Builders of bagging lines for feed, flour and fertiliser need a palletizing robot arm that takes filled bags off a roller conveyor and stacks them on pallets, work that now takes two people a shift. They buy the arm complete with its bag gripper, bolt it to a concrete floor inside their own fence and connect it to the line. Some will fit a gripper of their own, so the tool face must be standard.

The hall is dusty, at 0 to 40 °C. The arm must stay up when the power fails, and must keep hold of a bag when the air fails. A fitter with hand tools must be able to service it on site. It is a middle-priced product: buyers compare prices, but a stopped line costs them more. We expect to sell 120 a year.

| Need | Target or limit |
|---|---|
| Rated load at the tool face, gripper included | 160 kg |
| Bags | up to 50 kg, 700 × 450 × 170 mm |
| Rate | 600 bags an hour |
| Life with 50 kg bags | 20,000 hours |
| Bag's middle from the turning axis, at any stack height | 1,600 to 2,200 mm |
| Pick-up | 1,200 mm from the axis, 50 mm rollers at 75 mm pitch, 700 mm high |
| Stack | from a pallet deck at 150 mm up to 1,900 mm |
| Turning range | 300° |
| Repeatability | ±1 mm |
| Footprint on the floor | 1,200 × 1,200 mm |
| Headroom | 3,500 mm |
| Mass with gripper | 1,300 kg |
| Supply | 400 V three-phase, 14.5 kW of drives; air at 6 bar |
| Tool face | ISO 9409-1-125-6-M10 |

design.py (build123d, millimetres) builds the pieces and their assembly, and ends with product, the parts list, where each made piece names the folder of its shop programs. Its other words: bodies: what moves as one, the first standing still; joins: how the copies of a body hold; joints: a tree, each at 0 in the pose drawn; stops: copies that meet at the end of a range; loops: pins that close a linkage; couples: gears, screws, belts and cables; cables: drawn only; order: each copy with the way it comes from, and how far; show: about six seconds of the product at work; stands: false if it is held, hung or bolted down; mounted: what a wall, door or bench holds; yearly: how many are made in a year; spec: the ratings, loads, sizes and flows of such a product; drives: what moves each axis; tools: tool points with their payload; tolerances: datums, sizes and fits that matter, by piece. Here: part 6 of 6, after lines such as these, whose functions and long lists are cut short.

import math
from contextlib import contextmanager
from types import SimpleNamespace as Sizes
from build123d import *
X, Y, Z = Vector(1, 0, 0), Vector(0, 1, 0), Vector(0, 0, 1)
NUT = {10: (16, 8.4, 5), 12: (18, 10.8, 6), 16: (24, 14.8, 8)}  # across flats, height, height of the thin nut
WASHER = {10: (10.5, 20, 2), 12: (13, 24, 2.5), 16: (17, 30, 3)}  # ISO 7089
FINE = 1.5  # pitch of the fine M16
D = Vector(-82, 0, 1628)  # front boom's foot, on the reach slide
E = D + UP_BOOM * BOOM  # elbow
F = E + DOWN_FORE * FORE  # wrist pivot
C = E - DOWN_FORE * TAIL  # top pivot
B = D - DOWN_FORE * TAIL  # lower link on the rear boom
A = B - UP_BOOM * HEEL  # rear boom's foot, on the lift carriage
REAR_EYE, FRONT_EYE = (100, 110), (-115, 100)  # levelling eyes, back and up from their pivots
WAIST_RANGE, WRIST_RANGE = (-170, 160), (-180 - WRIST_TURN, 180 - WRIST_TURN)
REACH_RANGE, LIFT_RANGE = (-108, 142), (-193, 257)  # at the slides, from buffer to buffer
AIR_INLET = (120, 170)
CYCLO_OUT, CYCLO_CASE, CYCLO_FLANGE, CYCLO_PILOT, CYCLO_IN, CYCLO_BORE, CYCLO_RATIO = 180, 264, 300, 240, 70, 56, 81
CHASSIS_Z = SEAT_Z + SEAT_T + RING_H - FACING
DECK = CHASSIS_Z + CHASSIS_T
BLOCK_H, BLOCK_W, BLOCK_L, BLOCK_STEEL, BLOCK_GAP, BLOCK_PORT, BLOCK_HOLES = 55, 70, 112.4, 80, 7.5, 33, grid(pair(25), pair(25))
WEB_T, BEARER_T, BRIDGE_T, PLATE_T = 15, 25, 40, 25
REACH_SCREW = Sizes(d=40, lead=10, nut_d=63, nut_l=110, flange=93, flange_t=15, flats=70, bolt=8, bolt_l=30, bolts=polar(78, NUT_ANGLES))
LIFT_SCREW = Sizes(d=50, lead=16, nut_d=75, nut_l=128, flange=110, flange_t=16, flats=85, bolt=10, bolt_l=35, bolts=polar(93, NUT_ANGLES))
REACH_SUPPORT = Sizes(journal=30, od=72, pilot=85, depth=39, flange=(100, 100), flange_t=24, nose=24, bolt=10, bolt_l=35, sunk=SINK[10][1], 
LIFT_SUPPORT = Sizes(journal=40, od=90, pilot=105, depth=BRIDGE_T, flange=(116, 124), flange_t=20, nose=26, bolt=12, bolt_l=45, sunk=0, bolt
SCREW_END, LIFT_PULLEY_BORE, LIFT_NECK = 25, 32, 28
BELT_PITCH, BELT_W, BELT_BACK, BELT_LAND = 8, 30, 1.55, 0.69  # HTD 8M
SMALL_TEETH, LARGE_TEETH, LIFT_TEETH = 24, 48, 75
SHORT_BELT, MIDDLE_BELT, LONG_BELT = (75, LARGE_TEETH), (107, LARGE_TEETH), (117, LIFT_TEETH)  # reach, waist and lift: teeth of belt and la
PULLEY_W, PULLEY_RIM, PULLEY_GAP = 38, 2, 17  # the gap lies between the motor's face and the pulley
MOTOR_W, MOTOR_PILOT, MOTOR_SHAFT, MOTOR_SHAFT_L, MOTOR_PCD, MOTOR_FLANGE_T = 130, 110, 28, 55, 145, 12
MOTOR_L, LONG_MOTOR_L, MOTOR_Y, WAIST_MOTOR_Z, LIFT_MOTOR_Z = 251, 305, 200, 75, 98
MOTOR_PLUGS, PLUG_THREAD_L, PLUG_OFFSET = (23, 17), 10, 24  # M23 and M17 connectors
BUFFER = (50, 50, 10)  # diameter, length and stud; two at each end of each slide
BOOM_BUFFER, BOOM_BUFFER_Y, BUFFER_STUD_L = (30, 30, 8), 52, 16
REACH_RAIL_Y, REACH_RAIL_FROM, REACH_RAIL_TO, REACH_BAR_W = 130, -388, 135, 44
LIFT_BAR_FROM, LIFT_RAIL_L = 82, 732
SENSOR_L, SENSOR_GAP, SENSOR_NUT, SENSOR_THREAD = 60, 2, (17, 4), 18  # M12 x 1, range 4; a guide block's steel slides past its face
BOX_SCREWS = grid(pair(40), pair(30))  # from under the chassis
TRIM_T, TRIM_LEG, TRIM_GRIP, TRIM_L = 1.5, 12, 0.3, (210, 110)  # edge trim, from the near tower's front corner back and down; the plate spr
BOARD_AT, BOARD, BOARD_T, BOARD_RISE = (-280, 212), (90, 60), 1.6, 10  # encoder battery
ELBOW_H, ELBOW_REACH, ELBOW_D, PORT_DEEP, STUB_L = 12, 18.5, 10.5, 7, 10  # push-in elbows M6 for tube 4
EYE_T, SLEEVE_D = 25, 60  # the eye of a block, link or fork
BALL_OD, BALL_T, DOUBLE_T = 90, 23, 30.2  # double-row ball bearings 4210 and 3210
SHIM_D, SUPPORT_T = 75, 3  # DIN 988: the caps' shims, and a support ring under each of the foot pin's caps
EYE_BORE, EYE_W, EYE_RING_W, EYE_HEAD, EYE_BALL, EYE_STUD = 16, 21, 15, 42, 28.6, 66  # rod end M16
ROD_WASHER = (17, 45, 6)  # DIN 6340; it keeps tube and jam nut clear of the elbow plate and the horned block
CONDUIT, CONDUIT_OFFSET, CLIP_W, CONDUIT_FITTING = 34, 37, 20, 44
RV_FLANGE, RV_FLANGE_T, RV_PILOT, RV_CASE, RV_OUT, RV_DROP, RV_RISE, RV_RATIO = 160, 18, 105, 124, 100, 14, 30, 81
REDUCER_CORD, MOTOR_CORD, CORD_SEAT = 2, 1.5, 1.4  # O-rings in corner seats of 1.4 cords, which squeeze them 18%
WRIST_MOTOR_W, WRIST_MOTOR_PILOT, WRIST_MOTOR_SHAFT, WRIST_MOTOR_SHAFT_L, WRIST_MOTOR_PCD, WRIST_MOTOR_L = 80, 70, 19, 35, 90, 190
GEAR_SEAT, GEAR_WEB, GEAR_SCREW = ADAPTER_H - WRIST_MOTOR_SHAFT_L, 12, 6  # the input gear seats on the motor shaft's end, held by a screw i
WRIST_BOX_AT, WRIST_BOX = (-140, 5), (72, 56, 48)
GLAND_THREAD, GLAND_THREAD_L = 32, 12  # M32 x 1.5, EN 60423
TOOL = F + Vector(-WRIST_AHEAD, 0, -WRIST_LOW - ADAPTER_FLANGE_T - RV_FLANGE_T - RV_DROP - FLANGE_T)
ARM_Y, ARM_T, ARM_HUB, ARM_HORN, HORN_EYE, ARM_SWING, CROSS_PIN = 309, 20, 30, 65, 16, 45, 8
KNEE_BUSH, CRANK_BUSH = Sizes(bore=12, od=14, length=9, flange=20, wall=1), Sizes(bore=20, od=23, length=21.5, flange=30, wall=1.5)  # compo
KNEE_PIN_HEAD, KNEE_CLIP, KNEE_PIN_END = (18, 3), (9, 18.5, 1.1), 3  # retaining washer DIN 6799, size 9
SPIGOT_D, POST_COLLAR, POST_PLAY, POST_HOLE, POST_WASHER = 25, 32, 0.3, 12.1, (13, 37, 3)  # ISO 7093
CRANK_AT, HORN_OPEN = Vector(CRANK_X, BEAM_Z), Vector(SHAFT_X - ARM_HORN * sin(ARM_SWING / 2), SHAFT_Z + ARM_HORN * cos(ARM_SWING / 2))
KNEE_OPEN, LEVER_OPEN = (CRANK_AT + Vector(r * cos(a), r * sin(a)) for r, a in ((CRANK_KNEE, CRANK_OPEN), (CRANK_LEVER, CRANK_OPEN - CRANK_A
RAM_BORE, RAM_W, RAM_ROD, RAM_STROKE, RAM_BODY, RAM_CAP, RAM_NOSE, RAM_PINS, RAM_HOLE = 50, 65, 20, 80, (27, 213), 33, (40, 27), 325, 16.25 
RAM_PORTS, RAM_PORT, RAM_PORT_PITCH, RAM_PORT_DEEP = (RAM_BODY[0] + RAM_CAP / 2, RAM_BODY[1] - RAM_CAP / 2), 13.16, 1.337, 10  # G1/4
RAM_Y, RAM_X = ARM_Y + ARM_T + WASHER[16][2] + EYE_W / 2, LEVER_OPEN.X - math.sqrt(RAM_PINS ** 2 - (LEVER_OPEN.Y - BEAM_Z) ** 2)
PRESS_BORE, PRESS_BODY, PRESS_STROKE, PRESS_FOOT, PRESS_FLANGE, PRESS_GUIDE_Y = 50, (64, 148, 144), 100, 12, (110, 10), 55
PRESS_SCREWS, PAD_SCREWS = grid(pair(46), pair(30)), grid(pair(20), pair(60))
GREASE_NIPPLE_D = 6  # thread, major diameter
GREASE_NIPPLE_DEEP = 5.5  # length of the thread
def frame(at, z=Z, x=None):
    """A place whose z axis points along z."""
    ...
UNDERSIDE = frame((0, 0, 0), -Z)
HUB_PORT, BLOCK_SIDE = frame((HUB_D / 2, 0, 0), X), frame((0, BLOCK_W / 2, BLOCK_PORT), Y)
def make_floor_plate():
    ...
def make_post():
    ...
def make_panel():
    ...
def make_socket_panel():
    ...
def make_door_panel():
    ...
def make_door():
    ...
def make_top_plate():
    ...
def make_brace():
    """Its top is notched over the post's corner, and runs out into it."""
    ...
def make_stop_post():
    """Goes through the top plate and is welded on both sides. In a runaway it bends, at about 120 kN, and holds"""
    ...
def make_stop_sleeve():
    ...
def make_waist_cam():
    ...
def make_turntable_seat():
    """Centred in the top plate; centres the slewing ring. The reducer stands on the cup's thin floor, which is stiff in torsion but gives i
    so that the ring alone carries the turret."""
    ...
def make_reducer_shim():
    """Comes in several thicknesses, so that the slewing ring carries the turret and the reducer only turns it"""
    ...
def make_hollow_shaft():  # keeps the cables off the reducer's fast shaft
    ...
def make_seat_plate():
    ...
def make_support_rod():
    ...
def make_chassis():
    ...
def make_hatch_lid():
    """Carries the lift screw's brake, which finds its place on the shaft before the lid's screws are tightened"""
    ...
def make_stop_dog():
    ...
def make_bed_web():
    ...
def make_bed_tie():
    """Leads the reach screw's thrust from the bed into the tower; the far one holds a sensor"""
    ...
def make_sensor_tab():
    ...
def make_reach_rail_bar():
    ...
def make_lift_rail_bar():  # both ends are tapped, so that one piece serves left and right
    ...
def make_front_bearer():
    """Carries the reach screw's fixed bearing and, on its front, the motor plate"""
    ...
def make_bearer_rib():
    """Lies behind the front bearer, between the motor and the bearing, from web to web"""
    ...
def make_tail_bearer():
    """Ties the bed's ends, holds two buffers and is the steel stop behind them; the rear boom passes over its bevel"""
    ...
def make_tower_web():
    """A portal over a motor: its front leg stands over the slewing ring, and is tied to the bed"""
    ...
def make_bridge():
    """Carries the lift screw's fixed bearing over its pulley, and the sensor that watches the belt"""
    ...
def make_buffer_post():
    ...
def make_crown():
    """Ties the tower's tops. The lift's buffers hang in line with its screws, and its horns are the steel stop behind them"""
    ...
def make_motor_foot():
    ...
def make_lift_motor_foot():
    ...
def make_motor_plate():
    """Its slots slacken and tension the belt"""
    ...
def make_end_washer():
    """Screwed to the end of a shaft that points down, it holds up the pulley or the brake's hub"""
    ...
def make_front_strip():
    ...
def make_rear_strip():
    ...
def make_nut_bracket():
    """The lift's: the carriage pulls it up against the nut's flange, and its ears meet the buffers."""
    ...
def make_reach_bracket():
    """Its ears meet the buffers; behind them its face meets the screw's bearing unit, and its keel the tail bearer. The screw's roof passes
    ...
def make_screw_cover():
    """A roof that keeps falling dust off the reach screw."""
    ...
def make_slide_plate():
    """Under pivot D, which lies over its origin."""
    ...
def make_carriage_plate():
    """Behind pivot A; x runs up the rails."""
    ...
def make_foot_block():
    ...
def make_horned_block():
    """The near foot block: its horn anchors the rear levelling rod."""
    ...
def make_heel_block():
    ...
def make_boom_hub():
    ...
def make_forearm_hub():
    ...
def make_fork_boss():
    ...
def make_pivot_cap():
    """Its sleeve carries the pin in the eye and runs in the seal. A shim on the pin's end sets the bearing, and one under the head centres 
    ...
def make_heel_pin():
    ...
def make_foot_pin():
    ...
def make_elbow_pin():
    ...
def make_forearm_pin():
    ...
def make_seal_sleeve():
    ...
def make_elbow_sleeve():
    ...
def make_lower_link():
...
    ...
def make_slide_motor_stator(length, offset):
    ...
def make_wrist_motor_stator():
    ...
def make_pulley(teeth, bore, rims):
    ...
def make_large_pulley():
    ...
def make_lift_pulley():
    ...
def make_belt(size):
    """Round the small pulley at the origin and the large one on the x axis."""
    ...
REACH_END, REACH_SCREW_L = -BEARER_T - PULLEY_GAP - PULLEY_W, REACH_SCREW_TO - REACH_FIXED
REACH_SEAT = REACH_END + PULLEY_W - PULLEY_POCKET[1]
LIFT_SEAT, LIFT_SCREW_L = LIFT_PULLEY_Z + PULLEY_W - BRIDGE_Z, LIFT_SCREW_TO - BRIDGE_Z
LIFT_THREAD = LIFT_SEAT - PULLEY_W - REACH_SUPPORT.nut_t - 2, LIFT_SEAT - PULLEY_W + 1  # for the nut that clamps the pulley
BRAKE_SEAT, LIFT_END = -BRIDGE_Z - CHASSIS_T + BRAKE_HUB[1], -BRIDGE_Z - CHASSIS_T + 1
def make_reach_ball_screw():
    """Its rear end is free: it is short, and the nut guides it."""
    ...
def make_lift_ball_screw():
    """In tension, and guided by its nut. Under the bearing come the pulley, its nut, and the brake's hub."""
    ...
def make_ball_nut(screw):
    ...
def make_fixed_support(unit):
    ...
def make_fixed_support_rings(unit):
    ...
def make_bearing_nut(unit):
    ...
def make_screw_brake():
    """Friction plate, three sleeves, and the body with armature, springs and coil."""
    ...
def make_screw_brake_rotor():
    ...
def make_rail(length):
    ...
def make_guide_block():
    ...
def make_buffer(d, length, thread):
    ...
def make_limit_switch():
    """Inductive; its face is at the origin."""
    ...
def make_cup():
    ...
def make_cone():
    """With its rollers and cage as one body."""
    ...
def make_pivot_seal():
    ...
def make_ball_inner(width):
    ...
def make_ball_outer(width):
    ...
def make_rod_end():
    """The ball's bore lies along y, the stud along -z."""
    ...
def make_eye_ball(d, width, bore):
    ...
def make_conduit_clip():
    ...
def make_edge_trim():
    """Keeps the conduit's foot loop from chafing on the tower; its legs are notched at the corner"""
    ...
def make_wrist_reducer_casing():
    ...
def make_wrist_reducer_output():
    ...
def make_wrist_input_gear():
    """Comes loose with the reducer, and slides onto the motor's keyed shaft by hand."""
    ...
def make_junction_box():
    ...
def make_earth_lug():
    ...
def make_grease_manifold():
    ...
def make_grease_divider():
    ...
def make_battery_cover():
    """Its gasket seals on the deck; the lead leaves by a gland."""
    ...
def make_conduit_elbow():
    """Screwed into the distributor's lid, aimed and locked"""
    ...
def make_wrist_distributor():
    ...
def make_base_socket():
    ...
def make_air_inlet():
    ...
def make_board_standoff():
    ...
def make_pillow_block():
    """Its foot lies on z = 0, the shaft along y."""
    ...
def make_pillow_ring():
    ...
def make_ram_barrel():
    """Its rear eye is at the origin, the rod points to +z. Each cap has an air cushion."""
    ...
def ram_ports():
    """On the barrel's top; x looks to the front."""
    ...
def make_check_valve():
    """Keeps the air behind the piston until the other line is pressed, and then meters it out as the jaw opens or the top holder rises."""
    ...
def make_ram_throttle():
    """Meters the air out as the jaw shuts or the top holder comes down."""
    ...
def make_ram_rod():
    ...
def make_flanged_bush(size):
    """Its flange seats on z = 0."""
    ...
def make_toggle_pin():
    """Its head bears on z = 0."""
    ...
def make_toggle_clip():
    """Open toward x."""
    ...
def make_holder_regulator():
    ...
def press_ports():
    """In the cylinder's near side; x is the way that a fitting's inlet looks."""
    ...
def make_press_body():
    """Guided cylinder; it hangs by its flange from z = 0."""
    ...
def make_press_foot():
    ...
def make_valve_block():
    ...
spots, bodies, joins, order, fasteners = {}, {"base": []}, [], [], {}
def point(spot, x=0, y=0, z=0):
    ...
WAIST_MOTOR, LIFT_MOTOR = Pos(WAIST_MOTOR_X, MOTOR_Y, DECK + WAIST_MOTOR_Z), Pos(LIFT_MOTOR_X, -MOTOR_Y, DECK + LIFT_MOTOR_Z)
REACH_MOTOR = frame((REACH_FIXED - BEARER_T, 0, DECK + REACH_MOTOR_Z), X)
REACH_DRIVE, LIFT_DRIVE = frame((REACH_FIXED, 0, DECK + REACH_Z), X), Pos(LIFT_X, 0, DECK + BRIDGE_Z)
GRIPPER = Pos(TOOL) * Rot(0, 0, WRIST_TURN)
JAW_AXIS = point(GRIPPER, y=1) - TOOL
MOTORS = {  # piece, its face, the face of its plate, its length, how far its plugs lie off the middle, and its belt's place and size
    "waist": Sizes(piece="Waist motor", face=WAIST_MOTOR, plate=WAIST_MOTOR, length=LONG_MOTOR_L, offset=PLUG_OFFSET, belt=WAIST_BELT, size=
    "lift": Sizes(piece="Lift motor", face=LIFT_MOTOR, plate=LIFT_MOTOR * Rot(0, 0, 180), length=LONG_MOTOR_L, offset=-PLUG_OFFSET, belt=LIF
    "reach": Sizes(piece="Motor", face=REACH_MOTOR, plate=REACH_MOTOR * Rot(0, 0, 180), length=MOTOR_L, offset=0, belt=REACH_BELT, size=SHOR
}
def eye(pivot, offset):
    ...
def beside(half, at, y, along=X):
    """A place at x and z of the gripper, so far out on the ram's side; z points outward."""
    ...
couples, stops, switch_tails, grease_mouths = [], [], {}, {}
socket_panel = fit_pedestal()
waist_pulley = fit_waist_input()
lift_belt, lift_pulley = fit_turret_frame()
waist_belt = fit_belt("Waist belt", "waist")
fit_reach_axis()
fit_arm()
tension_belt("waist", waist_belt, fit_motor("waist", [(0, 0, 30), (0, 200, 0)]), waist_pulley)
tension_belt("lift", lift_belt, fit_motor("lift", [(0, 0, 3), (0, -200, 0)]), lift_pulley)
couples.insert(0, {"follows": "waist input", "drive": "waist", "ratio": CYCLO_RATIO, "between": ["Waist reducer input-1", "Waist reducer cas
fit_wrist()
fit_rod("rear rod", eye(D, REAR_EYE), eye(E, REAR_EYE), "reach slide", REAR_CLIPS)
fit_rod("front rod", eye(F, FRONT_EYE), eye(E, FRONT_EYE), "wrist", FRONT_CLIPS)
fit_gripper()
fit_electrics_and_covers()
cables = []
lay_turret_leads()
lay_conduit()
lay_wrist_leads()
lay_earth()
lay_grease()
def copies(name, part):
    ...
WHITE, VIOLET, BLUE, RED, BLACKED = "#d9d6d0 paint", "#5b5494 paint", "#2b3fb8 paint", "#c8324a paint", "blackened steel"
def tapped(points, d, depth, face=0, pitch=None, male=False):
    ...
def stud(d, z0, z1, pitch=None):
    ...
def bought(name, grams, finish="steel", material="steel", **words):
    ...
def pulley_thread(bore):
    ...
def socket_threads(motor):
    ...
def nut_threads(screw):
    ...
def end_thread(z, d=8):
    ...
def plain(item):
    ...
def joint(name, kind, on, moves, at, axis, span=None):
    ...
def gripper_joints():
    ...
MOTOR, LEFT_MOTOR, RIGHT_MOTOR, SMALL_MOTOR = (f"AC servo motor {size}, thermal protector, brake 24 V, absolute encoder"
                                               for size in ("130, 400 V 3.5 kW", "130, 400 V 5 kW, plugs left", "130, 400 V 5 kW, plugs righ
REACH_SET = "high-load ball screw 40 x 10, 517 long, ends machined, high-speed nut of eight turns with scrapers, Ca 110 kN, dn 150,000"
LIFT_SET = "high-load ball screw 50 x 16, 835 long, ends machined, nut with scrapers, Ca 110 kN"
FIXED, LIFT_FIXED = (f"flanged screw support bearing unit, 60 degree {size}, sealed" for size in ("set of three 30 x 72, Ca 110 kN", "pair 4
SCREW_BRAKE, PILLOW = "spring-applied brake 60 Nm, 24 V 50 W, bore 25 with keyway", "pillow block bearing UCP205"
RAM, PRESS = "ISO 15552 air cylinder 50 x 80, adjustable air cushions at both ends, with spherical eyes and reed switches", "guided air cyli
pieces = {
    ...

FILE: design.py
    "Motor stator": bought(MOTOR, 12000, "black paint", threads=socket_threads(MOTORS["reach"])),
    "Motor rotor": bought(MOTOR, 4000),
    "Waist motor stator": bought(LEFT_MOTOR, 15500, "black paint", threads=socket_threads(MOTORS["waist"])),
    "Waist motor rotor": bought(LEFT_MOTOR, 5500, threads=end_thread(-MOTOR_SHAFT_L)),
    "Lift motor stator": bought(RIGHT_MOTOR, 15500, "black paint", threads=socket_threads(MOTORS["lift"])),
    "Lift motor rotor": bought(RIGHT_MOTOR, 5500, threads=end_thread(-MOTOR_SHAFT_L)),
    "Wrist motor stator": bought(SMALL_MOTOR, 3000, "black paint"),
    "Wrist motor rotor": bought(SMALL_MOTOR, 900, threads=end_thread(-WRIST_MOTOR_SHAFT_L, GEAR_SCREW)),
    "Power plug": bought("keyed power plug M23, 6 poles, 28 A", 110, "nickel", "brass", threads=stud(MOTOR_PLUGS[0], -PLUG_THREAD_L, 0, 1)),
    "Encoder plug": bought("keyed signal plug M17, 12 poles", 60, "nickel", "brass", threads=stud(MOTOR_PLUGS[1], -PLUG_THREAD_L, 0, 1)),
    "Small pulley": bought("toothed pulley HTD 24-8M-30, two flanges, bore 28 with keyway", 600, BLACKED, threads=pulley_thread(MOTOR_SHAFT)),
    "Large pulley": bought("toothed pulley HTD 48-8M-30, no flange, bore 25 with keyway, recessed 52 x 10", 2900, BLACKED, threads=pulley_thread(SCREW_END)),
    "Waist pulley": bought("toothed pulley HTD 48-8M-30, one flange, bore 70 with keyway", 2100, BLACKED, threads=pulley_thread(CYCLO_IN)),
    "Lift pulley": bought("toothed pulley HTD 75-8M-30, one flange, bore 32 with keyway", 2200, "aluminium", "aluminium"),
    **{name: bought(f"toothed belt HTD {teeth * BELT_PITCH}-8M-30", round(1.4 * teeth), "black rubber", "rubber", flexible=True)
       for name, (teeth, _) in (("Short belt", SHORT_BELT), ("Waist belt", MIDDLE_BELT), ("Long belt", LONG_BELT))},
    "Reach ball screw": bought(REACH_SET, 4250, threads=stud(REACH_SCREW.d, REACH_SUPPORT.nose, REACH_SCREW_L, REACH_SCREW.lead) + stud(REACH_SUPPORT.journal, REACH_SEAT, 2 - REACH_SUPPORT.depth, FINE)),
    "Reach ball nut": bought(REACH_SET, 1750, threads=nut_threads(REACH_SCREW)),
    "Lift ball screw": bought(LIFT_SET, 10400, threads=stud(LIFT_SCREW.d, LIFT_SUPPORT.nose, LIFT_SCREW_L, LIFT_SCREW.lead) + stud(LIFT_SUPPORT.journal, LIFT_SEAT, 2 - BRIDGE_T, FINE)
                              + stud(REACH_SUPPORT.journal, *LIFT_THREAD, FINE) + end_thread(LIFT_END)),
    "Lift ball nut": bought(LIFT_SET, 2900, threads=nut_threads(LIFT_SCREW)),
    "Fixed support": bought(FIXED, 2100, BLACKED),
    "Fixed support rings": bought(FIXED, 750),
    "Lift support": bought(LIFT_FIXED, 3200, BLACKED),
    "Lift support rings": bought(LIFT_FIXED, 1100),
    **{name: bought(f"precision lock nut M{unit.journal} x 1.5", grams, BLACKED, threads=tapped([(0, 0)], unit.journal, unit.nut_t, unit.nut_t, FINE))
       for name, unit, grams in (("Bearing nut", REACH_SUPPORT, 80), ("Lift bearing nut", LIFT_SUPPORT, 150))},
    "Screw brake": bought(SCREW_BRAKE, 5200, BLACKED),
    "Screw brake rotor": bought(SCREW_BRAKE, 580),
    "Reach rail": bought("linear guide, size 35", 3300),
    "Lift rail": bought("linear guide, size 35", 4600),
    "Guide block": bought("linear guide, size 35", 1450, threads=tapped(BLOCK_HOLES, 8, 12, BLOCK_H) + tapped([(0, 0)], 6, PORT_DEEP, BLOCK_SIDE)),
    **{name: bought(f"polyurethane buffer {d} x {length}, M{thread}, 95 Shore A", grams, "yellow rubber", "rubber", threads=stud(thread, -BUFFER_STUD_L, 0))
       for name, (d, length, thread), grams in (("Slide buffer", BUFFER, 160), ("Boom buffer", BOOM_BUFFER, 42))},
    "Limit switch": bought("inductive sensor M12 x 1, flush, range 4 mm, 24 V, PNP", 45, "nickel", "brass", threads=stud(12, 8 - SENSOR_L, 0, 1)),
    "Belt sensor": bought("inductive sensor M12 x 1, factor 1, flush, range 4 mm on aluminium as on steel, 2 kHz, 24 V, PNP", 45, "nickel", "brass", threads=stud(12, 8 - SENSOR_L, 0, 1)),
    "Switch nut": bought("thin nut M12 x 1", 6, "nickel", "brass", threads=tapped([(0, 0)], 12, SENSOR_NUT[1], SENSOR_NUT[1], 1)),
    "Pivot cup": bought("taper roller bearing 32010", 130),
    "Pivot cone": bought("taper roller bearing 32010", 240),
    "Pivot seal": bought("shaft seal 60 x 80 x 8, NBR", 35, "black rubber", "rubber NBR"),
    "Link bearing outer": bought("double-row ball bearing 4210-2RS", 310),
    "Link bearing inner": bought("double-row ball bearing 4210-2RS", 270),
    "Elbow bearing outer": bought("double-row angular contact ball bearing 3210-2RS", 370),
    "Elbow bearing inner": bought("double-row angular contact ball bearing 3210-2RS", 310),
    "Rod end": bought("spherical rod end M16, male", 170, "zinc steel", threads=stud(16, -EYE_STUD, -26)),
    "Rod end ball": bought("spherical rod end M16, male", 55),
    "Fine rod end": bought("spherical rod end M16 x 1.5, male", 170, "zinc steel", threads=stud(16, -EYE_STUD, -26, FINE)),
    "Fine rod end ball": bought("spherical rod end M16 x 1.5, male", 55),
    "Cap shim": bought("shim washer DIN 988 60 x 75 x 1", 12),
    "Support ring": bought("support ring DIN 988 60 x 75 x 3, hardened", 37),

    "Rod washer": bought("hardened washer DIN 6340 M16, 17 x 45 x 6", 64, BLACKED),
    "Pin shim": bought("shim washer DIN 988 14 x 20 x 1", 1),
    "Reducer O-ring": {"bought": f"ORING {RV_PILOT}x{REDUCER_CORD}", "material": "rubber NBR"},
    "Motor O-ring": {"bought": f"ORING {WRIST_MOTOR_PILOT}x{MOTOR_CORD}", "material": "rubber NBR"},
    "Grease nipple": bought("grease nipple M6, DIN 71412 B, 45 degrees", 6.1, "zinc steel", "zinc steel", threads=stud(GREASE_NIPPLE_D, -GREASE_NIPPLE_DEEP, 0)),
    "Vent screw": bought("sealing screw M6 x 8, with an O-ring under its head", 4, threads=stud(6, -8, 0)),
    "Cable grommet": bought("split cable grommet 46, for lines of 20, 14 and 10", 25, "black rubber", "rubber NBR"),
    "Tray grommet": bought("cable grommet for a hole of 14 and a line of 8", 2, "black rubber", "rubber NBR"),
    "Hole plug": bought("blanking plug for a hole of 40", 6, "black rubber", "rubber NBR"),
    "Conduit clip": bought("double clip, tube 26 and conduit 34", 25, "black plastic", "PA6"),
    "Edge trim": bought(f"clip-on edge trim for a plate of {WEB_T}, off the roll, {sum(TRIM_L)} long", 26, "black plastic", "PVC", flexible=True),
    "Junction box": bought("junction box with terminals and keyed plugs, IP65", 2200, "light grey paint", "aluminium", threads=tapped(BOX_SCREWS, 6, 13, UNDERSIDE)),
    "Earth lug": bought("toothed earth ring lug M6, 6 mm2", 4, "tin", "copper"),
    "Grease manifold": bought("progressive grease manifold, three outlets", 420, "zinc steel"),
    "Grease divider": bought("progressive grease divider, five outlets", 480, "zinc steel"),
    "Grease elbow": bought("swivel push-in elbow M6, for tube 4", 6.5, "nickel", "brass", threads=stud(6, -5, 0)),
    "Battery cover": bought("flanged hood 104 x 74 x 40, with gasket and cable gland, IP65", 75, "light grey plastic", "PC"),
    "Wrist distributor": bought("conduit distributor with keyed plugs, IP65", 380, "light grey paint", "aluminium", threads=tapped([(0, 0)], GLAND_THREAD, GLAND_THREAD_L + 2, WRIST_BOX[2], FINE)),
    "Conduit elbow": bought(f"90 degree conduit gland M{GLAND_THREAD} x {FINE}, for conduit {CONDUIT}, adjustable, with strain relief", 70, "light grey plastic", "PA6", threads=stud(GLAND_THREAD, -GLAND_THREAD_L, 0, FINE)),
    "Board standoff": bought("standoff M3 x 10, male-female", 2, "brass", "brass", threads=stud(3, -6, 0) + tapped([(0, 0)], 3, 7, BOARD_RISE)),
    "Pillow block": bought(PILLOW, 680, "grey paint", "cast iron"),
    "Pillow block ring": bought(PILLOW, 120, threads=tapped([(0, 0)], 6, 4.5, frame((17, 0, 15.5), X))),
    "Ram barrel": bought(RAM, 1400, "aluminium", "aluminium", threads=[thread for port in ram_ports() for thread in tapped([(0, 0)], RAM_PORT, RAM_PORT_DEEP, port, RAM_PORT_PITCH)]),
    "Check valve": bought("pilot-operated check valve with exhaust throttle, G1/4, for tube 6", 60, "nickel", "brass", threads=stud(RAM_PORT, -8, 0, RAM_PORT_PITCH)),
    "Ram throttle": bought("one-way exhaust throttle G1/4, for tube 6, with a branch for tube 4", 42, "nickel", "brass", threads=stud(RAM_PORT, -8, 0, RAM_PORT_PITCH)),
    "Ram rod": bought(RAM, 780, "chrome"),
    "Ram ball": bought(RAM, 55),
    **{name: bought(f"flanged composite bush {size.bore} x {size.od} x {size.length}, flange {size.flange}", grams, "tin") for name, size, grams in (("Knee bush", KNEE_BUSH, 3.9), ("Crank bush", CRANK_BUSH, 19.6))},
    "Toggle pin": bought("headed hinge pin 12, grip 34.3, grooved for a retaining washer, hardened and ground", 39),
    "Toggle clip": {"bought": f"DIN6799 {KNEE_CLIP[0]}"},
    "Holder regulator": bought("pressure regulator with return flow, for tube 6, set to 4 bar", 60, "light grey plastic", "PBT"),
    "Press cylinder": bought(PRESS, 3100, "aluminium", "aluminium", threads=[thread for port in press_ports() for thread in tapped([(0, 0)], RAM_PORT, RAM_PORT_DEEP, port, RAM_PORT_PITCH)]),
    "Press foot": bought(PRESS, 1900, threads=tapped(PAD_SCREWS, 6, PRESS_FOOT, -PRESS_BODY[2] - 1)),
    "Valve block": bought("manifold with three bistable 5/2 solenoid valves, 24 V 1 W, and sensor inputs", 420, "light grey plastic", "aluminium"),
    "Jam nut M16": {"bought": "ISO4035 M16"},
    "Fine jam nut M16": {"bought": f"ISO4035 M16x{FINE}"},
    **{f"Lock nut M{d}": {"bought": f"ISO7040 M{d}"} for d in NUT},
    **{f"Washer M{d}": {"bought": f"ISO7089 M{d}"} for d in WASHER},
    "Large washer M12": bought("large washer ISO7093 M12, 37 x 3", 22, "zinc steel"),
    "Dowel 10x24": {"bought": "ISO2338 10x24"},
    "Dowel 10x40": {"bought": "ISO2338 10x40"},
    "Dowel 8x45": {"bought": "ISO2338 8x45"},
    "Dowel 8x60": {"bought": "ISO2338 8x60"},
    **{name: {"bought": standard} for name, standard in fasteners.items()},  # 10.9; those without a lock nut go in with threadlocker
}

if __name__ == "__main__":
    assembly = Compound(children=[
        *copies("Floor plate", make_floor_plate()),  # Floor plate
        *copies("Post", make_post()),  # Post
        *copies("Top plate", make_top_plate()),  # Top plate
        *copies("Socket panel", make_socket_panel()),  # Socket panel
        *copies("Panel", make_panel()),  # Panel
        *copies("Door panel", make_door_panel()),  # Door panel
        *copies("Brace", make_brace()),  # Brace
        *copies("Base socket", make_base_socket()),  # Base socket
        *copies("Air inlet", make_air_inlet()),  # Air inlet
        *copies("Fine jam nut M16", make_nut(16, NUT[16][2])),  # Fine jam nut M16
        *copies("Earth lug", make_earth_lug()),  # Earth lug
        *copies("Door", make_door()),  # Door
        *copies("Stop post", make_stop_post()),  # Stop post
        *copies("Stop sleeve", make_stop_sleeve()),  # Stop sleeve
        *copies("Waist cam", make_waist_cam()),  # Waist cam
        *copies("Turntable seat", make_turntable_seat()),  # Turntable seat
        *copies("Waist reducer output", make_waist_reducer_output()),  # Waist reducer output
        *copies("Waist reducer casing", make_waist_reducer_casing()),  # Waist reducer casing
        *copies("Waist reducer input", make_waist_reducer_input()),  # Waist reducer input
        *copies("Slewing ring inner", make_slewing_inner()),  # Slewing ring inner
        *copies("Slewing ring outer", make_slewing_outer()),  # Slewing ring outer
        *copies("Reducer shim", make_reducer_shim()),  # Reducer shim
        *copies("Chassis", make_chassis()),  # Chassis
        *copies("Stop dog", make_stop_dog()),  # Stop dog
        *copies("Bed web", make_bed_web()),  # Bed web
        *copies("Front bearer", make_front_bearer()),  # Front bearer
        *copies("Bearer rib", make_bearer_rib()),  # Bearer rib
        *copies("Bed tie", make_bed_tie()),  # Bed tie
        *copies("Reach rail bar", make_reach_rail_bar()),  # Reach rail bar
        *copies("Sensor tab", make_sensor_tab()),  # Sensor tab
        *copies("Tower web", make_tower_web()),  # Tower web
        *copies("Bridge", make_bridge()),  # Bridge
        *copies("Buffer post", make_buffer_post()),  # Buffer post
        *copies("Lift rail bar", make_lift_rail_bar()),  # Lift rail bar
        *copies("Motor foot", make_motor_foot()),  # Motor foot
        *copies("Lift motor foot", make_lift_motor_foot()),  # Lift motor foot
        *copies("Front strip", make_front_strip()),  # Front strip
        *copies("Rear strip", make_rear_strip()),  # Rear strip
        *copies("Lift rail", make_rail(LIFT_RAIL_L)),  # Lift rail
        *copies("Guide block", make_guide_block()),  # Guide block
        *copies("Grease elbow", make_grease_elbow()),  # Grease elbow
        *copies("Limit switch", make_limit_switch()),  # Limit switch
        *copies("Belt sensor", make_limit_switch()),  # Belt sensor
        *copies("Switch nut", make_nut(12, SENSOR_NUT[1], flats=SENSOR_NUT[0])),  # Switch nut
        *copies("Slide buffer", make_buffer(*BUFFER)),  # Slide buffer
        *copies("Boom buffer", make_buffer(*BOOM_BUFFER)),  # Boom buffer
        *copies("Lift support", make_fixed_support(LIFT_SUPPORT)),  # Lift support
        *copies("Lift support rings", make_fixed_support_rings(LIFT_SUPPORT)),  # Lift support rings
        *copies("Fixed support", make_fixed_support(REACH_SUPPORT)),  # Fixed support
        *copies("Fixed support rings", make_fixed_support_rings(REACH_SUPPORT)),  # Fixed support rings
        *copies("Lift ball screw", make_lift_ball_screw()),  # Lift ball screw
        *copies("Lift ball nut", make_ball_nut(LIFT_SCREW)),  # Lift ball nut
        *copies("Nut bracket", make_nut_bracket()),  # Nut bracket
        *copies("Bearing nut", make_bearing_nut(REACH_SUPPORT)),  # Bearing nut
        *copies("Lift bearing nut", make_bearing_nut(LIFT_SUPPORT)),  # Lift bearing nut
        *copies("Lift pulley", make_lift_pulley()),  # Lift pulley
        *copies("Large pulley", make_large_pulley()),  # Large pulley
        *copies("Crown", make_crown()),  # Crown
        *copies("Hatch lid", make_hatch_lid()),  # Hatch lid
        *copies("Screw brake", make_screw_brake()),  # Screw brake
        *copies("Screw brake rotor", make_screw_brake_rotor()),  # Screw brake rotor
        *copies("End washer", make_end_washer()),  # End washer
        *copies("Hole plug", make_hole_plug()),  # Hole plug
        *copies("Carriage plate", make_carriage_plate()),  # Carriage plate
        *copies("Heel block", make_heel_block()),  # Heel block
        *copies("Grease divider", make_grease_divider()),  # Grease divider
        *copies("Waist pulley", make_pulley(LARGE_TEETH, CYCLO_IN, [0])),  # Waist pulley
        *copies("Support rod", make_support_rod()),  # Support rod
        *copies("Seat plate", make_seat_plate()),  # Seat plate
        *copies("Hollow shaft", make_hollow_shaft()),  # Hollow shaft
        *copies("Cable grommet", make_cable_grommet()),  # Cable grommet
        *copies("Motor plate", make_motor_plate()),  # Motor plate
        *copies("Motor stator", make_slide_motor_stator(MOTOR_L, 0)),  # Motor stator
        *copies("Motor rotor", make_motor_rotor(MOTOR_W, MOTOR_L, MOTOR_SHAFT, MOTOR_SHAFT_L)),  # Motor rotor
        *copies("Small pulley", make_pulley(SMALL_TEETH, MOTOR_SHAFT, [0, PULLEY_W - PULLEY_RIM])),  # Small pulley
        *copies("Power plug", make_motor_plug(MOTOR_PLUGS[0])),  # Power plug
        *copies("Encoder plug", make_motor_plug(MOTOR_PLUGS[1])),  # Encoder plug
        *copies("Reach rail", make_rail(REACH_RAIL_TO - REACH_RAIL_FROM)),  # Reach rail
        *copies("Reach ball screw", make_reach_ball_screw()),  # Reach ball screw
        *copies("Reach ball nut", make_ball_nut(REACH_SCREW)),  # Reach ball nut
        *copies("Reach bracket", make_reach_bracket()),  # Reach bracket
        *copies("Short belt", make_belt(SHORT_BELT)),  # Short belt
        *copies("Tail bearer", make_tail_bearer()),  # Tail bearer
        *copies("Screw cover", make_screw_cover()),  # Screw cover
        *copies("Slide plate", make_slide_plate()),  # Slide plate
        *copies("Horned block", make_horned_block()),  # Horned block
        *copies("Foot block", make_foot_block()),  # Foot block
        *copies("Front boom half", make_front_boom_half()),  # Front boom half
        *copies("Boom bulkhead", make_boom_bulkhead()),  # Boom bulkhead
        *copies("Boom hub", make_boom_hub()),  # Boom hub
        *copies("Pivot cup", make_cup()),  # Pivot cup
        *copies("Pivot cone", make_cone()),  # Pivot cone
        *copies("Pivot seal", make_pivot_seal()),  # Pivot seal
        *copies("Boom guard", make_boom_guard()),  # Boom guard
        *copies("Seal sleeve", make_seal_sleeve()),  # Seal sleeve
        *copies("Rear boom near", make_rear_boom_near()),  # Rear boom near
        *copies("Rear boom far", make_rear_boom_far()),  # Rear boom far
        *copies("Fork boss", make_fork_boss()),  # Fork boss
        *copies("Heel pin", make_heel_pin()),  # Heel pin
        *copies("Pin shim", make_shim(14, 20)),  # Pin shim
        *copies("Cap shim", make_shim(SLEEVE_D, SHIM_D)),  # Cap shim
        *copies("Support ring", make_ring(SLEEVE_D, SHIM_D, 0, SUPPORT_T)),  # Support ring
        *copies("Pivot cap", make_pivot_cap()),  # Pivot cap
        *copies("Lower link", make_lower_link()),  # Lower link
        *copies("Link bearing outer", make_ball_outer(BALL_T)),  # Link bearing outer
        *copies("Link bearing inner", make_ball_inner(BALL_T)),  # Link bearing inner
        *copies("Foot pin", make_foot_pin()),  # Foot pin
        *copies("Forearm near", make_forearm_near()),  # Forearm near
        *copies("Forearm far", make_forearm_far()),  # Forearm far
        *copies("Forearm hub", make_forearm_hub()),  # Forearm hub
        *copies("Forearm bulkhead", make_forearm_bulkhead()),  # Forearm bulkhead
        *copies("Root plate", make_root_plate()),  # Root plate
        *copies("Cheek near", make_cheek_near()),  # Cheek near
        *copies("Cheek far", make_cheek_far()),  # Cheek far
        *copies("Hood", make_hood()),  # Hood
        *copies("Chin", make_chin()),  # Chin
        *copies("Throat plate", make_throat_plate()),  # Throat plate
        *copies("Forearm pin", make_forearm_pin()),  # Forearm pin
        *copies("Elbow pin", make_elbow_pin()),  # Elbow pin
        *copies("Elbow sleeve", make_elbow_sleeve()),  # Elbow sleeve
        *copies("Elbow hub", make_elbow_hub()),  # Elbow hub
        *copies("Elbow bearing outer", make_ball_outer(DOUBLE_T)),  # Elbow bearing outer
        *copies("Elbow bearing inner", make_ball_inner(DOUBLE_T)),  # Elbow bearing inner
        *copies("Keeper", make_keeper()),  # Keeper
        *copies("Bearing ring", make_bearing_ring()),  # Bearing ring
        *copies("Elbow plate", make_elbow_plate()),  # Elbow plate
        *copies("Long belt", make_belt(LONG_BELT)),  # Long belt
        *copies("Waist belt", make_belt(MIDDLE_BELT)),  # Waist belt
        *copies("Waist motor stator", make_slide_motor_stator(LONG_MOTOR_L, PLUG_OFFSET)),  # Waist motor stator
        *copies("Waist motor rotor", make_motor_rotor(MOTOR_W, LONG_MOTOR_L, MOTOR_SHAFT, MOTOR_SHAFT_L, 8)),  # Waist motor rotor
        *copies("Lift motor stator", make_slide_motor_stator(LONG_MOTOR_L, -PLUG_OFFSET)),  # Lift motor stator
        *copies("Lift motor rotor", make_motor_rotor(MOTOR_W, LONG_MOTOR_L, MOTOR_SHAFT, MOTOR_SHAFT_L, 8)),  # Lift motor rotor
        *copies("Wrist bracket", make_wrist_bracket()),  # Wrist bracket
        *copies("Motor adapter", make_motor_adapter()),  # Motor adapter
        *copies("Motor O-ring", make_o_ring(WRIST_MOTOR_PILOT, MOTOR_CORD)),  # Motor O-ring
        *copies("Grease nipple", make_grease_nipple_nipple()),  # Grease nipple
        *copies("Vent screw", make_cap_screw(6, 8)),  # Vent screw
        *copies("Wrist motor stator", make_wrist_motor_stator()),  # Wrist motor stator
        *copies("Wrist motor rotor", make_motor_rotor(WRIST_MOTOR_W, WRIST_MOTOR_L, WRIST_MOTOR_SHAFT, WRIST_MOTOR_SHAFT_L, GEAR_SCREW)),  # Wrist motor rotor
        *copies("Reducer O-ring", make_o_ring(RV_PILOT, REDUCER_CORD)),  # Reducer O-ring
        *copies("Wrist reducer casing", make_wrist_reducer_casing()),  # Wrist reducer casing
        *copies("Wrist reducer output", make_wrist_reducer_output()),  # Wrist reducer output
        *copies("Wrist input gear", make_wrist_input_gear()),  # Wrist input gear
        *copies("Tool flange", make_tool_flange()),  # Tool flange
        *copies("Wrist distributor", make_wrist_distributor()),  # Wrist distributor
        *copies("Conduit elbow", make_conduit_elbow()),  # Conduit elbow
        *copies("Rear rod", make_rear_rod()),  # Rear rod
        *copies("Conduit clip", make_conduit_clip()),  # Conduit clip
        *copies("Rod end", make_rod_end()),  # Rod end
        *copies("Rod washer", make_ring(*ROD_WASHER[:2], 0, ROD_WASHER[2])),  # Rod washer
        *copies("Rod end ball", make_eye_ball(EYE_BALL, EYE_W, EYE_BORE)),  # Rod end ball
        *copies("Fine rod end", make_rod_end()),  # Fine rod end
        *copies("Fine rod end ball", make_eye_ball(EYE_BALL, EYE_W, EYE_BORE)),  # Fine rod end ball
        *copies("Front rod", make_front_rod()),  # Front rod
        *copies("Cross beam", make_cross_beam()),  # Cross beam
        *copies("Spine", make_spine()),  # Spine
        *copies("Gripper mount", make_gripper_mount()),  # Gripper mount
        *copies("Centring ring", make_centring_ring()),  # Centring ring
        *copies("Cable tray", make_cable_tray()),  # Cable tray
        *copies("Tray grommet", make_tray_grommet()),  # Tray grommet
        *copies("Beam bush", make_beam_bush()),  # Beam bush
        *copies("Press cylinder", make_press_body()),  # Press cylinder
        *copies("Press foot", make_press_foot()),  # Press foot
        *copies("Valve block", make_valve_block()),  # Valve block
        *copies("Finger shaft", make_finger_shaft()),  # Finger shaft
        *copies("Pillow block", make_pillow_block()),  # Pillow block
        *copies("Pillow block ring", make_pillow_ring()),  # Pillow block ring
        *copies("Swing arm", make_swing_arm()),  # Swing arm
        *copies("Tail arm", make_tail_arm()),  # Tail arm
        *copies("Knee bush", make_flanged_bush(KNEE_BUSH)),  # Knee bush
        *copies("Finger bar", make_finger_bar()),  # Finger bar
        *copies("Finger", make_finger()),  # Finger
        *copies("Side holder", make_side_holder()),  # Side holder
        *copies("Holder spacer", make_holder_spacer()),  # Holder spacer
        *copies("Crank post", make_crank_post()),  # Crank post
        *copies("Toggle crank", make_toggle_crank()),  # Toggle crank
        *copies("Crank bush", make_flanged_bush(CRANK_BUSH)),  # Crank bush
        *copies("Toggle link", make_toggle_link()),  # Toggle link
        *copies("Toggle pin", make_toggle_pin()),  # Toggle pin
        *copies("Toggle clip", make_toggle_clip()),  # Toggle clip
        *copies("Ram spacer", make_ram_spacer()),  # Ram spacer
        *copies("Ram barrel", make_ram_barrel()),  # Ram barrel
        *copies("Ram rod", make_ram_rod()),  # Ram rod
        *copies("Ram ball", make_eye_ball(EYE_BALL, EYE_W, EYE_BORE)),  # Ram ball
        *copies("Top holder", make_top_holder()),  # Top holder
        *copies("Holder facing", make_holder_facing()),  # Holder facing
        *copies("Check valve", make_check_valve()),  # Check valve
        *copies("Ram throttle", make_ram_throttle()),  # Ram throttle
        *copies("Holder regulator", make_holder_regulator()),  # Holder regulator
        *copies("Junction box", make_junction_box()),  # Junction box
        *copies("Edge trim", make_edge_trim()),  # Edge trim
        *copies("Grease manifold", make_grease_manifold()),  # Grease manifold
        *copies("Board standoff", make_board_standoff()),  # Board standoff
        *copies("Battery board", make_battery_board()),  # Battery board
        *copies("Battery cover", make_battery_cover()),  # Battery cover
        *copies("Front cover", make_front_cover()),  # Front cover
        *copies("Rear cover", make_rear_cover()),  # Rear cover
        *copies("Side cover near", make_side_cover_near()),  # Side cover near
        *copies("Side cover far", make_side_cover_far()),  # Side cover far
        *copies("Dowel 8x45", make_dowel(8, 45)),  # Dowel 8x45
        *copies("Dowel 8x60", make_dowel(8, 60)),  # Dowel 8x60
        *copies("Dowel 10x24", make_dowel(10, 24)),  # Dowel 10x24
        *copies("Dowel 10x40", make_dowel(10, 40)),  # Dowel 10x40
        *copies("Jam nut M16", make_nut(16, NUT[16][2])),  # Jam nut M16
        *copies("Lock nut M10", make_lock_nut(10)),  # Lock nut M10
        *copies("Lock nut M12", make_lock_nut(12)),  # Lock nut M12
        *copies("Lock nut M16", make_lock_nut(16)),  # Lock nut M16
        *copies("Button screw M5x8", make_button_screw(5, 8)),  # Button screw M5x8
        *copies("Button screw M5x10", make_button_screw(5, 10)),  # Button screw M5x10
        *copies("Button screw M6x8", make_button_screw(6, 8)),  # Button screw M6x8
        *copies("Button screw M6x12", make_button_screw(6, 12)),  # Button screw M6x12
        *copies("Button screw M6x30", make_button_screw(6, 30)),  # Button screw M6x30
        *copies("Button screw M8x20", make_button_screw(8, 20)),  # Button screw M8x20
        *copies("Button screw M8x30", make_button_screw(8, 30)),  # Button screw M8x30
        *copies("Screw M3x6", make_cap_screw(3, 6)),  # Screw M3x6
        *copies("Screw M4x10", make_cap_screw(4, 10)),  # Screw M4x10
        *copies("Screw M5x16", make_cap_screw(5, 16)),  # Screw M5x16
        *copies("Screw M5x20", make_cap_screw(5, 20)),  # Screw M5x20
        *copies("Screw M5x25", make_cap_screw(5, 25)),  # Screw M5x25
        *copies("Screw M6x8", make_cap_screw(6, 8)),  # Screw M6x8
        *copies("Screw M6x10", make_cap_screw(6, 10)),  # Screw M6x10
        *copies("Screw M6x25", make_cap_screw(6, 25)),  # Screw M6x25
        *copies("Screw M6x35", make_cap_screw(6, 35)),  # Screw M6x35
        *copies("Screw M6x50", make_cap_screw(6, 50)),  # Screw M6x50
        *copies("Screw M8x20", make_cap_screw(8, 20)),  # Screw M8x20
        *copies("Screw M8x30", make_cap_screw(8, 30)),  # Screw M8x30
        *copies("Screw M8x35", make_cap_screw(8, 35)),  # Screw M8x35
        *copies("Screw M8x50", make_cap_screw(8, 50)),  # Screw M8x50
        *copies("Screw M8x80", make_cap_screw(8, 80)),  # Screw M8x80
        *copies("Screw M10x25", make_cap_screw(10, 25)),  # Screw M10x25
        *copies("Screw M10x30", make_cap_screw(10, 30)),  # Screw M10x30
        *copies("Screw M10x35", make_cap_screw(10, 35)),  # Screw M10x35
        *copies("Screw M10x80", make_cap_screw(10, 80)),  # Screw M10x80
        *copies("Screw M12x30", make_cap_screw(12, 30)),  # Screw M12x30
        *copies("Screw M12x35", make_cap_screw(12, 35)),  # Screw M12x35
        *copies("Screw M12x45", make_cap_screw(12, 45)),  # Screw M12x45
        *copies("Screw M12x110", make_cap_screw(12, 110)),  # Screw M12x110
        *copies("Screw M16x45", make_cap_screw(16, 45)),  # Screw M16x45
        *copies("Screw M16x50", make_cap_screw(16, 50)),  # Screw M16x50
        *copies("Hex screw M16x50", make_hex_screw(16, 50)),  # Hex screw M16x50
        *copies("Screw M16x55", make_cap_screw(16, 55)),  # Screw M16x55
        *copies("Screw M16x65", make_cap_screw(16, 65)),  # Screw M16x65
        *copies("Screw M16x90", make_cap_screw(16, 90)),  # Screw M16x90
        *copies("Screw M16x140", make_cap_screw(16, 140)),  # Screw M16x140
        *copies("Set screw M6x6", make_set_screw(6, 6)),  # Set screw M6x6
        *copies("Set screw M6x8", make_set_screw(6, 8)),  # Set screw M6x8
        *copies("Set screw M8x10", make_set_screw(8, 10)),  # Set screw M8x10

        *copies("Washer M10", make_washer(10)),  # Washer M10
        *copies("Washer M12", make_washer(12)),  # Washer M12
        *copies("Washer M16", make_washer(16)),  # Washer M16
        *copies("Large washer M12", make_ring(*POST_WASHER[:2], 0, POST_WASHER[2])),  # Large washer M12
    ])

product = plain({
    "name": "Four-axis pantograph bag palletizer, 160 kg",
    "yearly": 120,
    "pieces": pieces,
    "bodies": bodies,
    "joins": joins,
    # Both dowels of these pairs carry load and fit tight: their holes are drilled and reamed through the two pieces, screwed together, which then stay a set.
    "tolerances": {"together": [["Swing arm", "Finger bar"], ["Tail arm", "Finger bar"], ["Carriage plate", "Nut bracket"], ["Carriage plate", "Heel block"],
                                ["Slide plate", "Reach bracket"], ["Slide plate", "Foot block"], ["Slide plate", "Horned block"]]},
    "joints": [
        joint("waist", "hinge", "base", "turret", (0, 0, CHASSIS_Z), Z, WAIST_RANGE),
        joint("waist input", "hinge", "turret", "waist input", (0, 0, DECK), Z),
        joint("waist motor", "hinge", "turret", "waist rotor", WAIST_MOTOR.position, Z),
        joint("reach", "slide", "turret", "reach slide", D, -X, REACH_RANGE),
        joint("reach screw", "hinge", "turret", "reach screw", REACH_DRIVE.position, X),
        joint("reach motor", "hinge", "turret", "reach rotor", REACH_MOTOR.position, X),
        joint("lift", "slide", "turret", "lift carriage", A, Z, LIFT_RANGE),
        joint("lift screw", "hinge", "turret", "lift screw", LIFT_DRIVE.position, Z),
        joint("lift motor", "hinge", "turret", "lift rotor", LIFT_MOTOR.position, Z),
        joint("foot pivot", "hinge", "reach slide", "front boom", D, Y),
        joint("elbow", "hinge", "front boom", "forearm", E, Y),
        joint("top pivot", "hinge", "forearm", "rear boom", C, Y),
        joint("link pivot", "hinge", "reach slide", "lower link", D, Y),
        joint("elbow plate pivot", "hinge", "forearm", "elbow plate", E, Y),
        joint("rear rod pivot", "hinge", "reach slide", "rear rod", eye(D, REAR_EYE), Y),
        joint("front rod pivot", "hinge", "elbow plate", "front rod", eye(E, FRONT_EYE), Y),
        joint("wrist pivot", "hinge", "forearm", "wrist", F, Y),
        joint("wrist", "hinge", "wrist", "gripper", TOOL, Z, WRIST_RANGE),
        joint("wrist motor", "hinge", "wrist", "wrist rotor", TOOL, Z),
        joint("top holder", "slide", "gripper", "top holder", TOOL, -Z, (0, PRESS_STROKE)),
        *gripper_joints(),
    ],
    "loops": [
        {"between": ["rear boom", "lift carriage"], "at": A, "axis": Y},
        {"between": ["lower link", "rear boom"], "at": B, "axis": Y},
        {"between": ["rear rod", "elbow plate"], "at": eye(E, REAR_EYE), "axis": Y},
        {"between": ["front rod", "wrist"], "at": eye(F, FRONT_EYE), "axis": Y},
        *[{"between": [f"{side} {one}", f"{side} {other}"], "at": beside(GRIPPER * Rot(0, 0, turn), at, y).position, "axis": JAW_AXIS}
          for turn, side in ((0, "inner"), (180, "outer")) for one, other, at, y in (("ram rod", "crank", LEVER_OPEN, RAM_Y), ("links", "jaw", HORN_OPEN, ARM_Y))],
    ],
    "couples": couples,
    "stops": stops,
    # Top speeds are 4,050 to 4,800 rpm at the motors. With the rated 160 kg, gripper included, the lift holds 8 to 15 kN, and 21 kN at half a g.
    # The reach slide holds up to 6 kN standing. The pantograph puts six times the swing's centrifugal force on it: at 150 degrees a second 16 kN in mid-reach and 30 kN at the most.
    # Over a full-stroke cycle its root mean square is 10 kN.
    # Peaks are the motors' own: the drives' current limits hold the lift to 40 kN and the waist to 5,000 Nm, and leave the reach slide its whole 36 kN.
    # At a slide's top speed a pair of buffers takes 1 kJ on the lift, and 1.4 kJ, with 107 kN, on the reach; their sensors cut the drive as the working stroke ends.
    # That is 8.6 kNm on the reach bracket's foot, which gaps at 10.8.
    # Each motor has a brake, and the lift screw one more of 60 Nm, against the 34 Nm with which 15 kN drive it back. It drops when the screw's count and the motor's part.
    "drives": [
        {"joint": "waist", "by": ["Waist motor stator-1", "Waist motor rotor-1"], "rated": 2060, "peak": 6180, "speed": 150, "brake": True},  # 15.9 and 47.7 Nm x 2 x 81 x 0.8
        {"joint": "reach", "by": ["Motor stator-1", "Motor rotor-1"], "rated": 11900, "peak": 36000, "speed": 400, "brake": True},  # 10.5 and 32 Nm x 2, lead 10, x 0.9
        {"joint": "lift", "by": ["Lift motor stator-1", "Lift motor rotor-1"], "rated": 17550, "peak": 52650, "speed": 400, "brake": True},  # 15.9 and 47.7 Nm x 75 / 24, lead 16, x 0.9
        {"joint": "wrist", "by": ["Wrist motor stator-1", "Wrist motor rotor-1"], "rated": 160, "peak": 480, "speed": 300, "brake": True},  # 2.5 and 7.5 Nm x 81 x 0.8
        {"joint": "inner ram", "by": ["Ram barrel-1", "Ram rod-1"], "rated": 990, "peak": 1180, "speed": 300},  # 6 bar: 70 Nm on the open jaw, and ever more as the toggle straightens
        {"joint": "outer ram", "by": ["Ram barrel-2", "Ram rod-2"], "rated": 990, "peak": 1180, "speed": 300},  # a jaw comes to rest as it shuts, and opens with 2.5 J into a cushion for 5.9
        {"joint": "top holder", "by": ["Press cylinder-1", "Press foot-1"], "rated": 990, "peak": 1180, "speed": 300},  # 6 bar; regulated, it presses with 785 N, and its rubber holds a 50 kg bag lengthwise at over 1.5 g
    ],
    "tools": [{"on": "Tool flange-1", "at": TOOL, "payload_kg": 160}],
    # The cabinet stands apart and holds isolator, 40 A breaker, four servo drives with their braking resistor, brake relays, safety relay and the fused 24 V supply.
    # 400 V 3~, 40 A: drives -> power socket -> trunk d20 -> junction box -> lift and waist motor (11 A, 33 A peak), reach motor (8 A, 24 A peak), leads d11 with 4 x 2.5 mm2;
    #   through the conduit and the distributor to the wrist motor (2.5 A, 7.5 A peak), lead d7. Each of these leads has an earth core, and a pair for its brake.
    #   Earth bonds d4 go to the pedestal, the chassis and the wrist's motor adapter.
    # 24 V, 10 A: brake relays -> four motor brakes (0.8 A each) and the screw's brake (2.1 A, lead d4); safety inputs <- overtravel sensors, two on each slide and one each
    #   for waist and rear boom, and the belt's sensor (leads d4); controller inputs <- the rams' reed switches (leads d4 to the valve block);
    #   controller outputs -> three valves (lead d8); all by the signal socket and trunk d14.
    # 5 V, 1 A from the drives: four absolute encoders (leads d7, trunk d14). 3.6 V from the battery board (lead d4) keeps their turn count.
    # Stop buttons, gate switch and light curtain belong to the fence; the safety relay takes the torque off all drives and drops the brakes.
    # Air, 6 bar: inlet -> tube d10 -> junction box -> conduit -> distributor -> valve block -> two rams, metered out both ways, and by a regulator the top holder.
    #   Without power the valves keep their place; without air the toggles keep the jaws shut, and the check valves keep the toggles past centre and the top holder pressed.
    "cables": cables,
    "order": order,
    "show": [
        {"move": {"lift": 90, "reach": 20}, "seconds": 0.9},
        {"move": {"inner ram": RAM_STROKE, "outer ram": RAM_STROKE, "top holder": 45}, "seconds": 0.4},
        {"move": {"lift": -60, "reach": 50, "waist": 45, "wrist": -30}, "seconds": 1},
        {"move": {"lift": 190, "reach": 90, "waist": 100, "wrist": -90}, "seconds": 1.4},
        {"move": {"inner ram": 0, "outer ram": 0, "top holder": 0}, "seconds": 0.4},
        {"move": {"lift": 20, "reach": 40, "waist": 70, "wrist": -60}, "seconds": 0.9},
        {"move": {"lift": 0, "reach": 0, "waist": 0, "wrist": 0}, "seconds": 1},
    ],
    "stands": False,
    "mounted": ["Floor plate-1"],
    "spec": {
        "grams": 1095000,  # an estimate: 1,050 kg with the pedestal, and 45 kg of gripper
        "volts": 400,
        "watts": 14500,
        "mates": [["Tool flange-1", "PCD 125"]],
        "loads": [{"on": "Tool flange-1", "newtons": 1570, "way": -Z, "at": TOOL}],
        "flows": [{"of": "air", "bar": 6, "in": point(socket_panel, *AIR_INLET, 24), "out": point(socket_panel, *AIR_INLET, -20), "bore": 6}],  # the inlet only: the air goes on through the tubes listed with the cables
    },
})
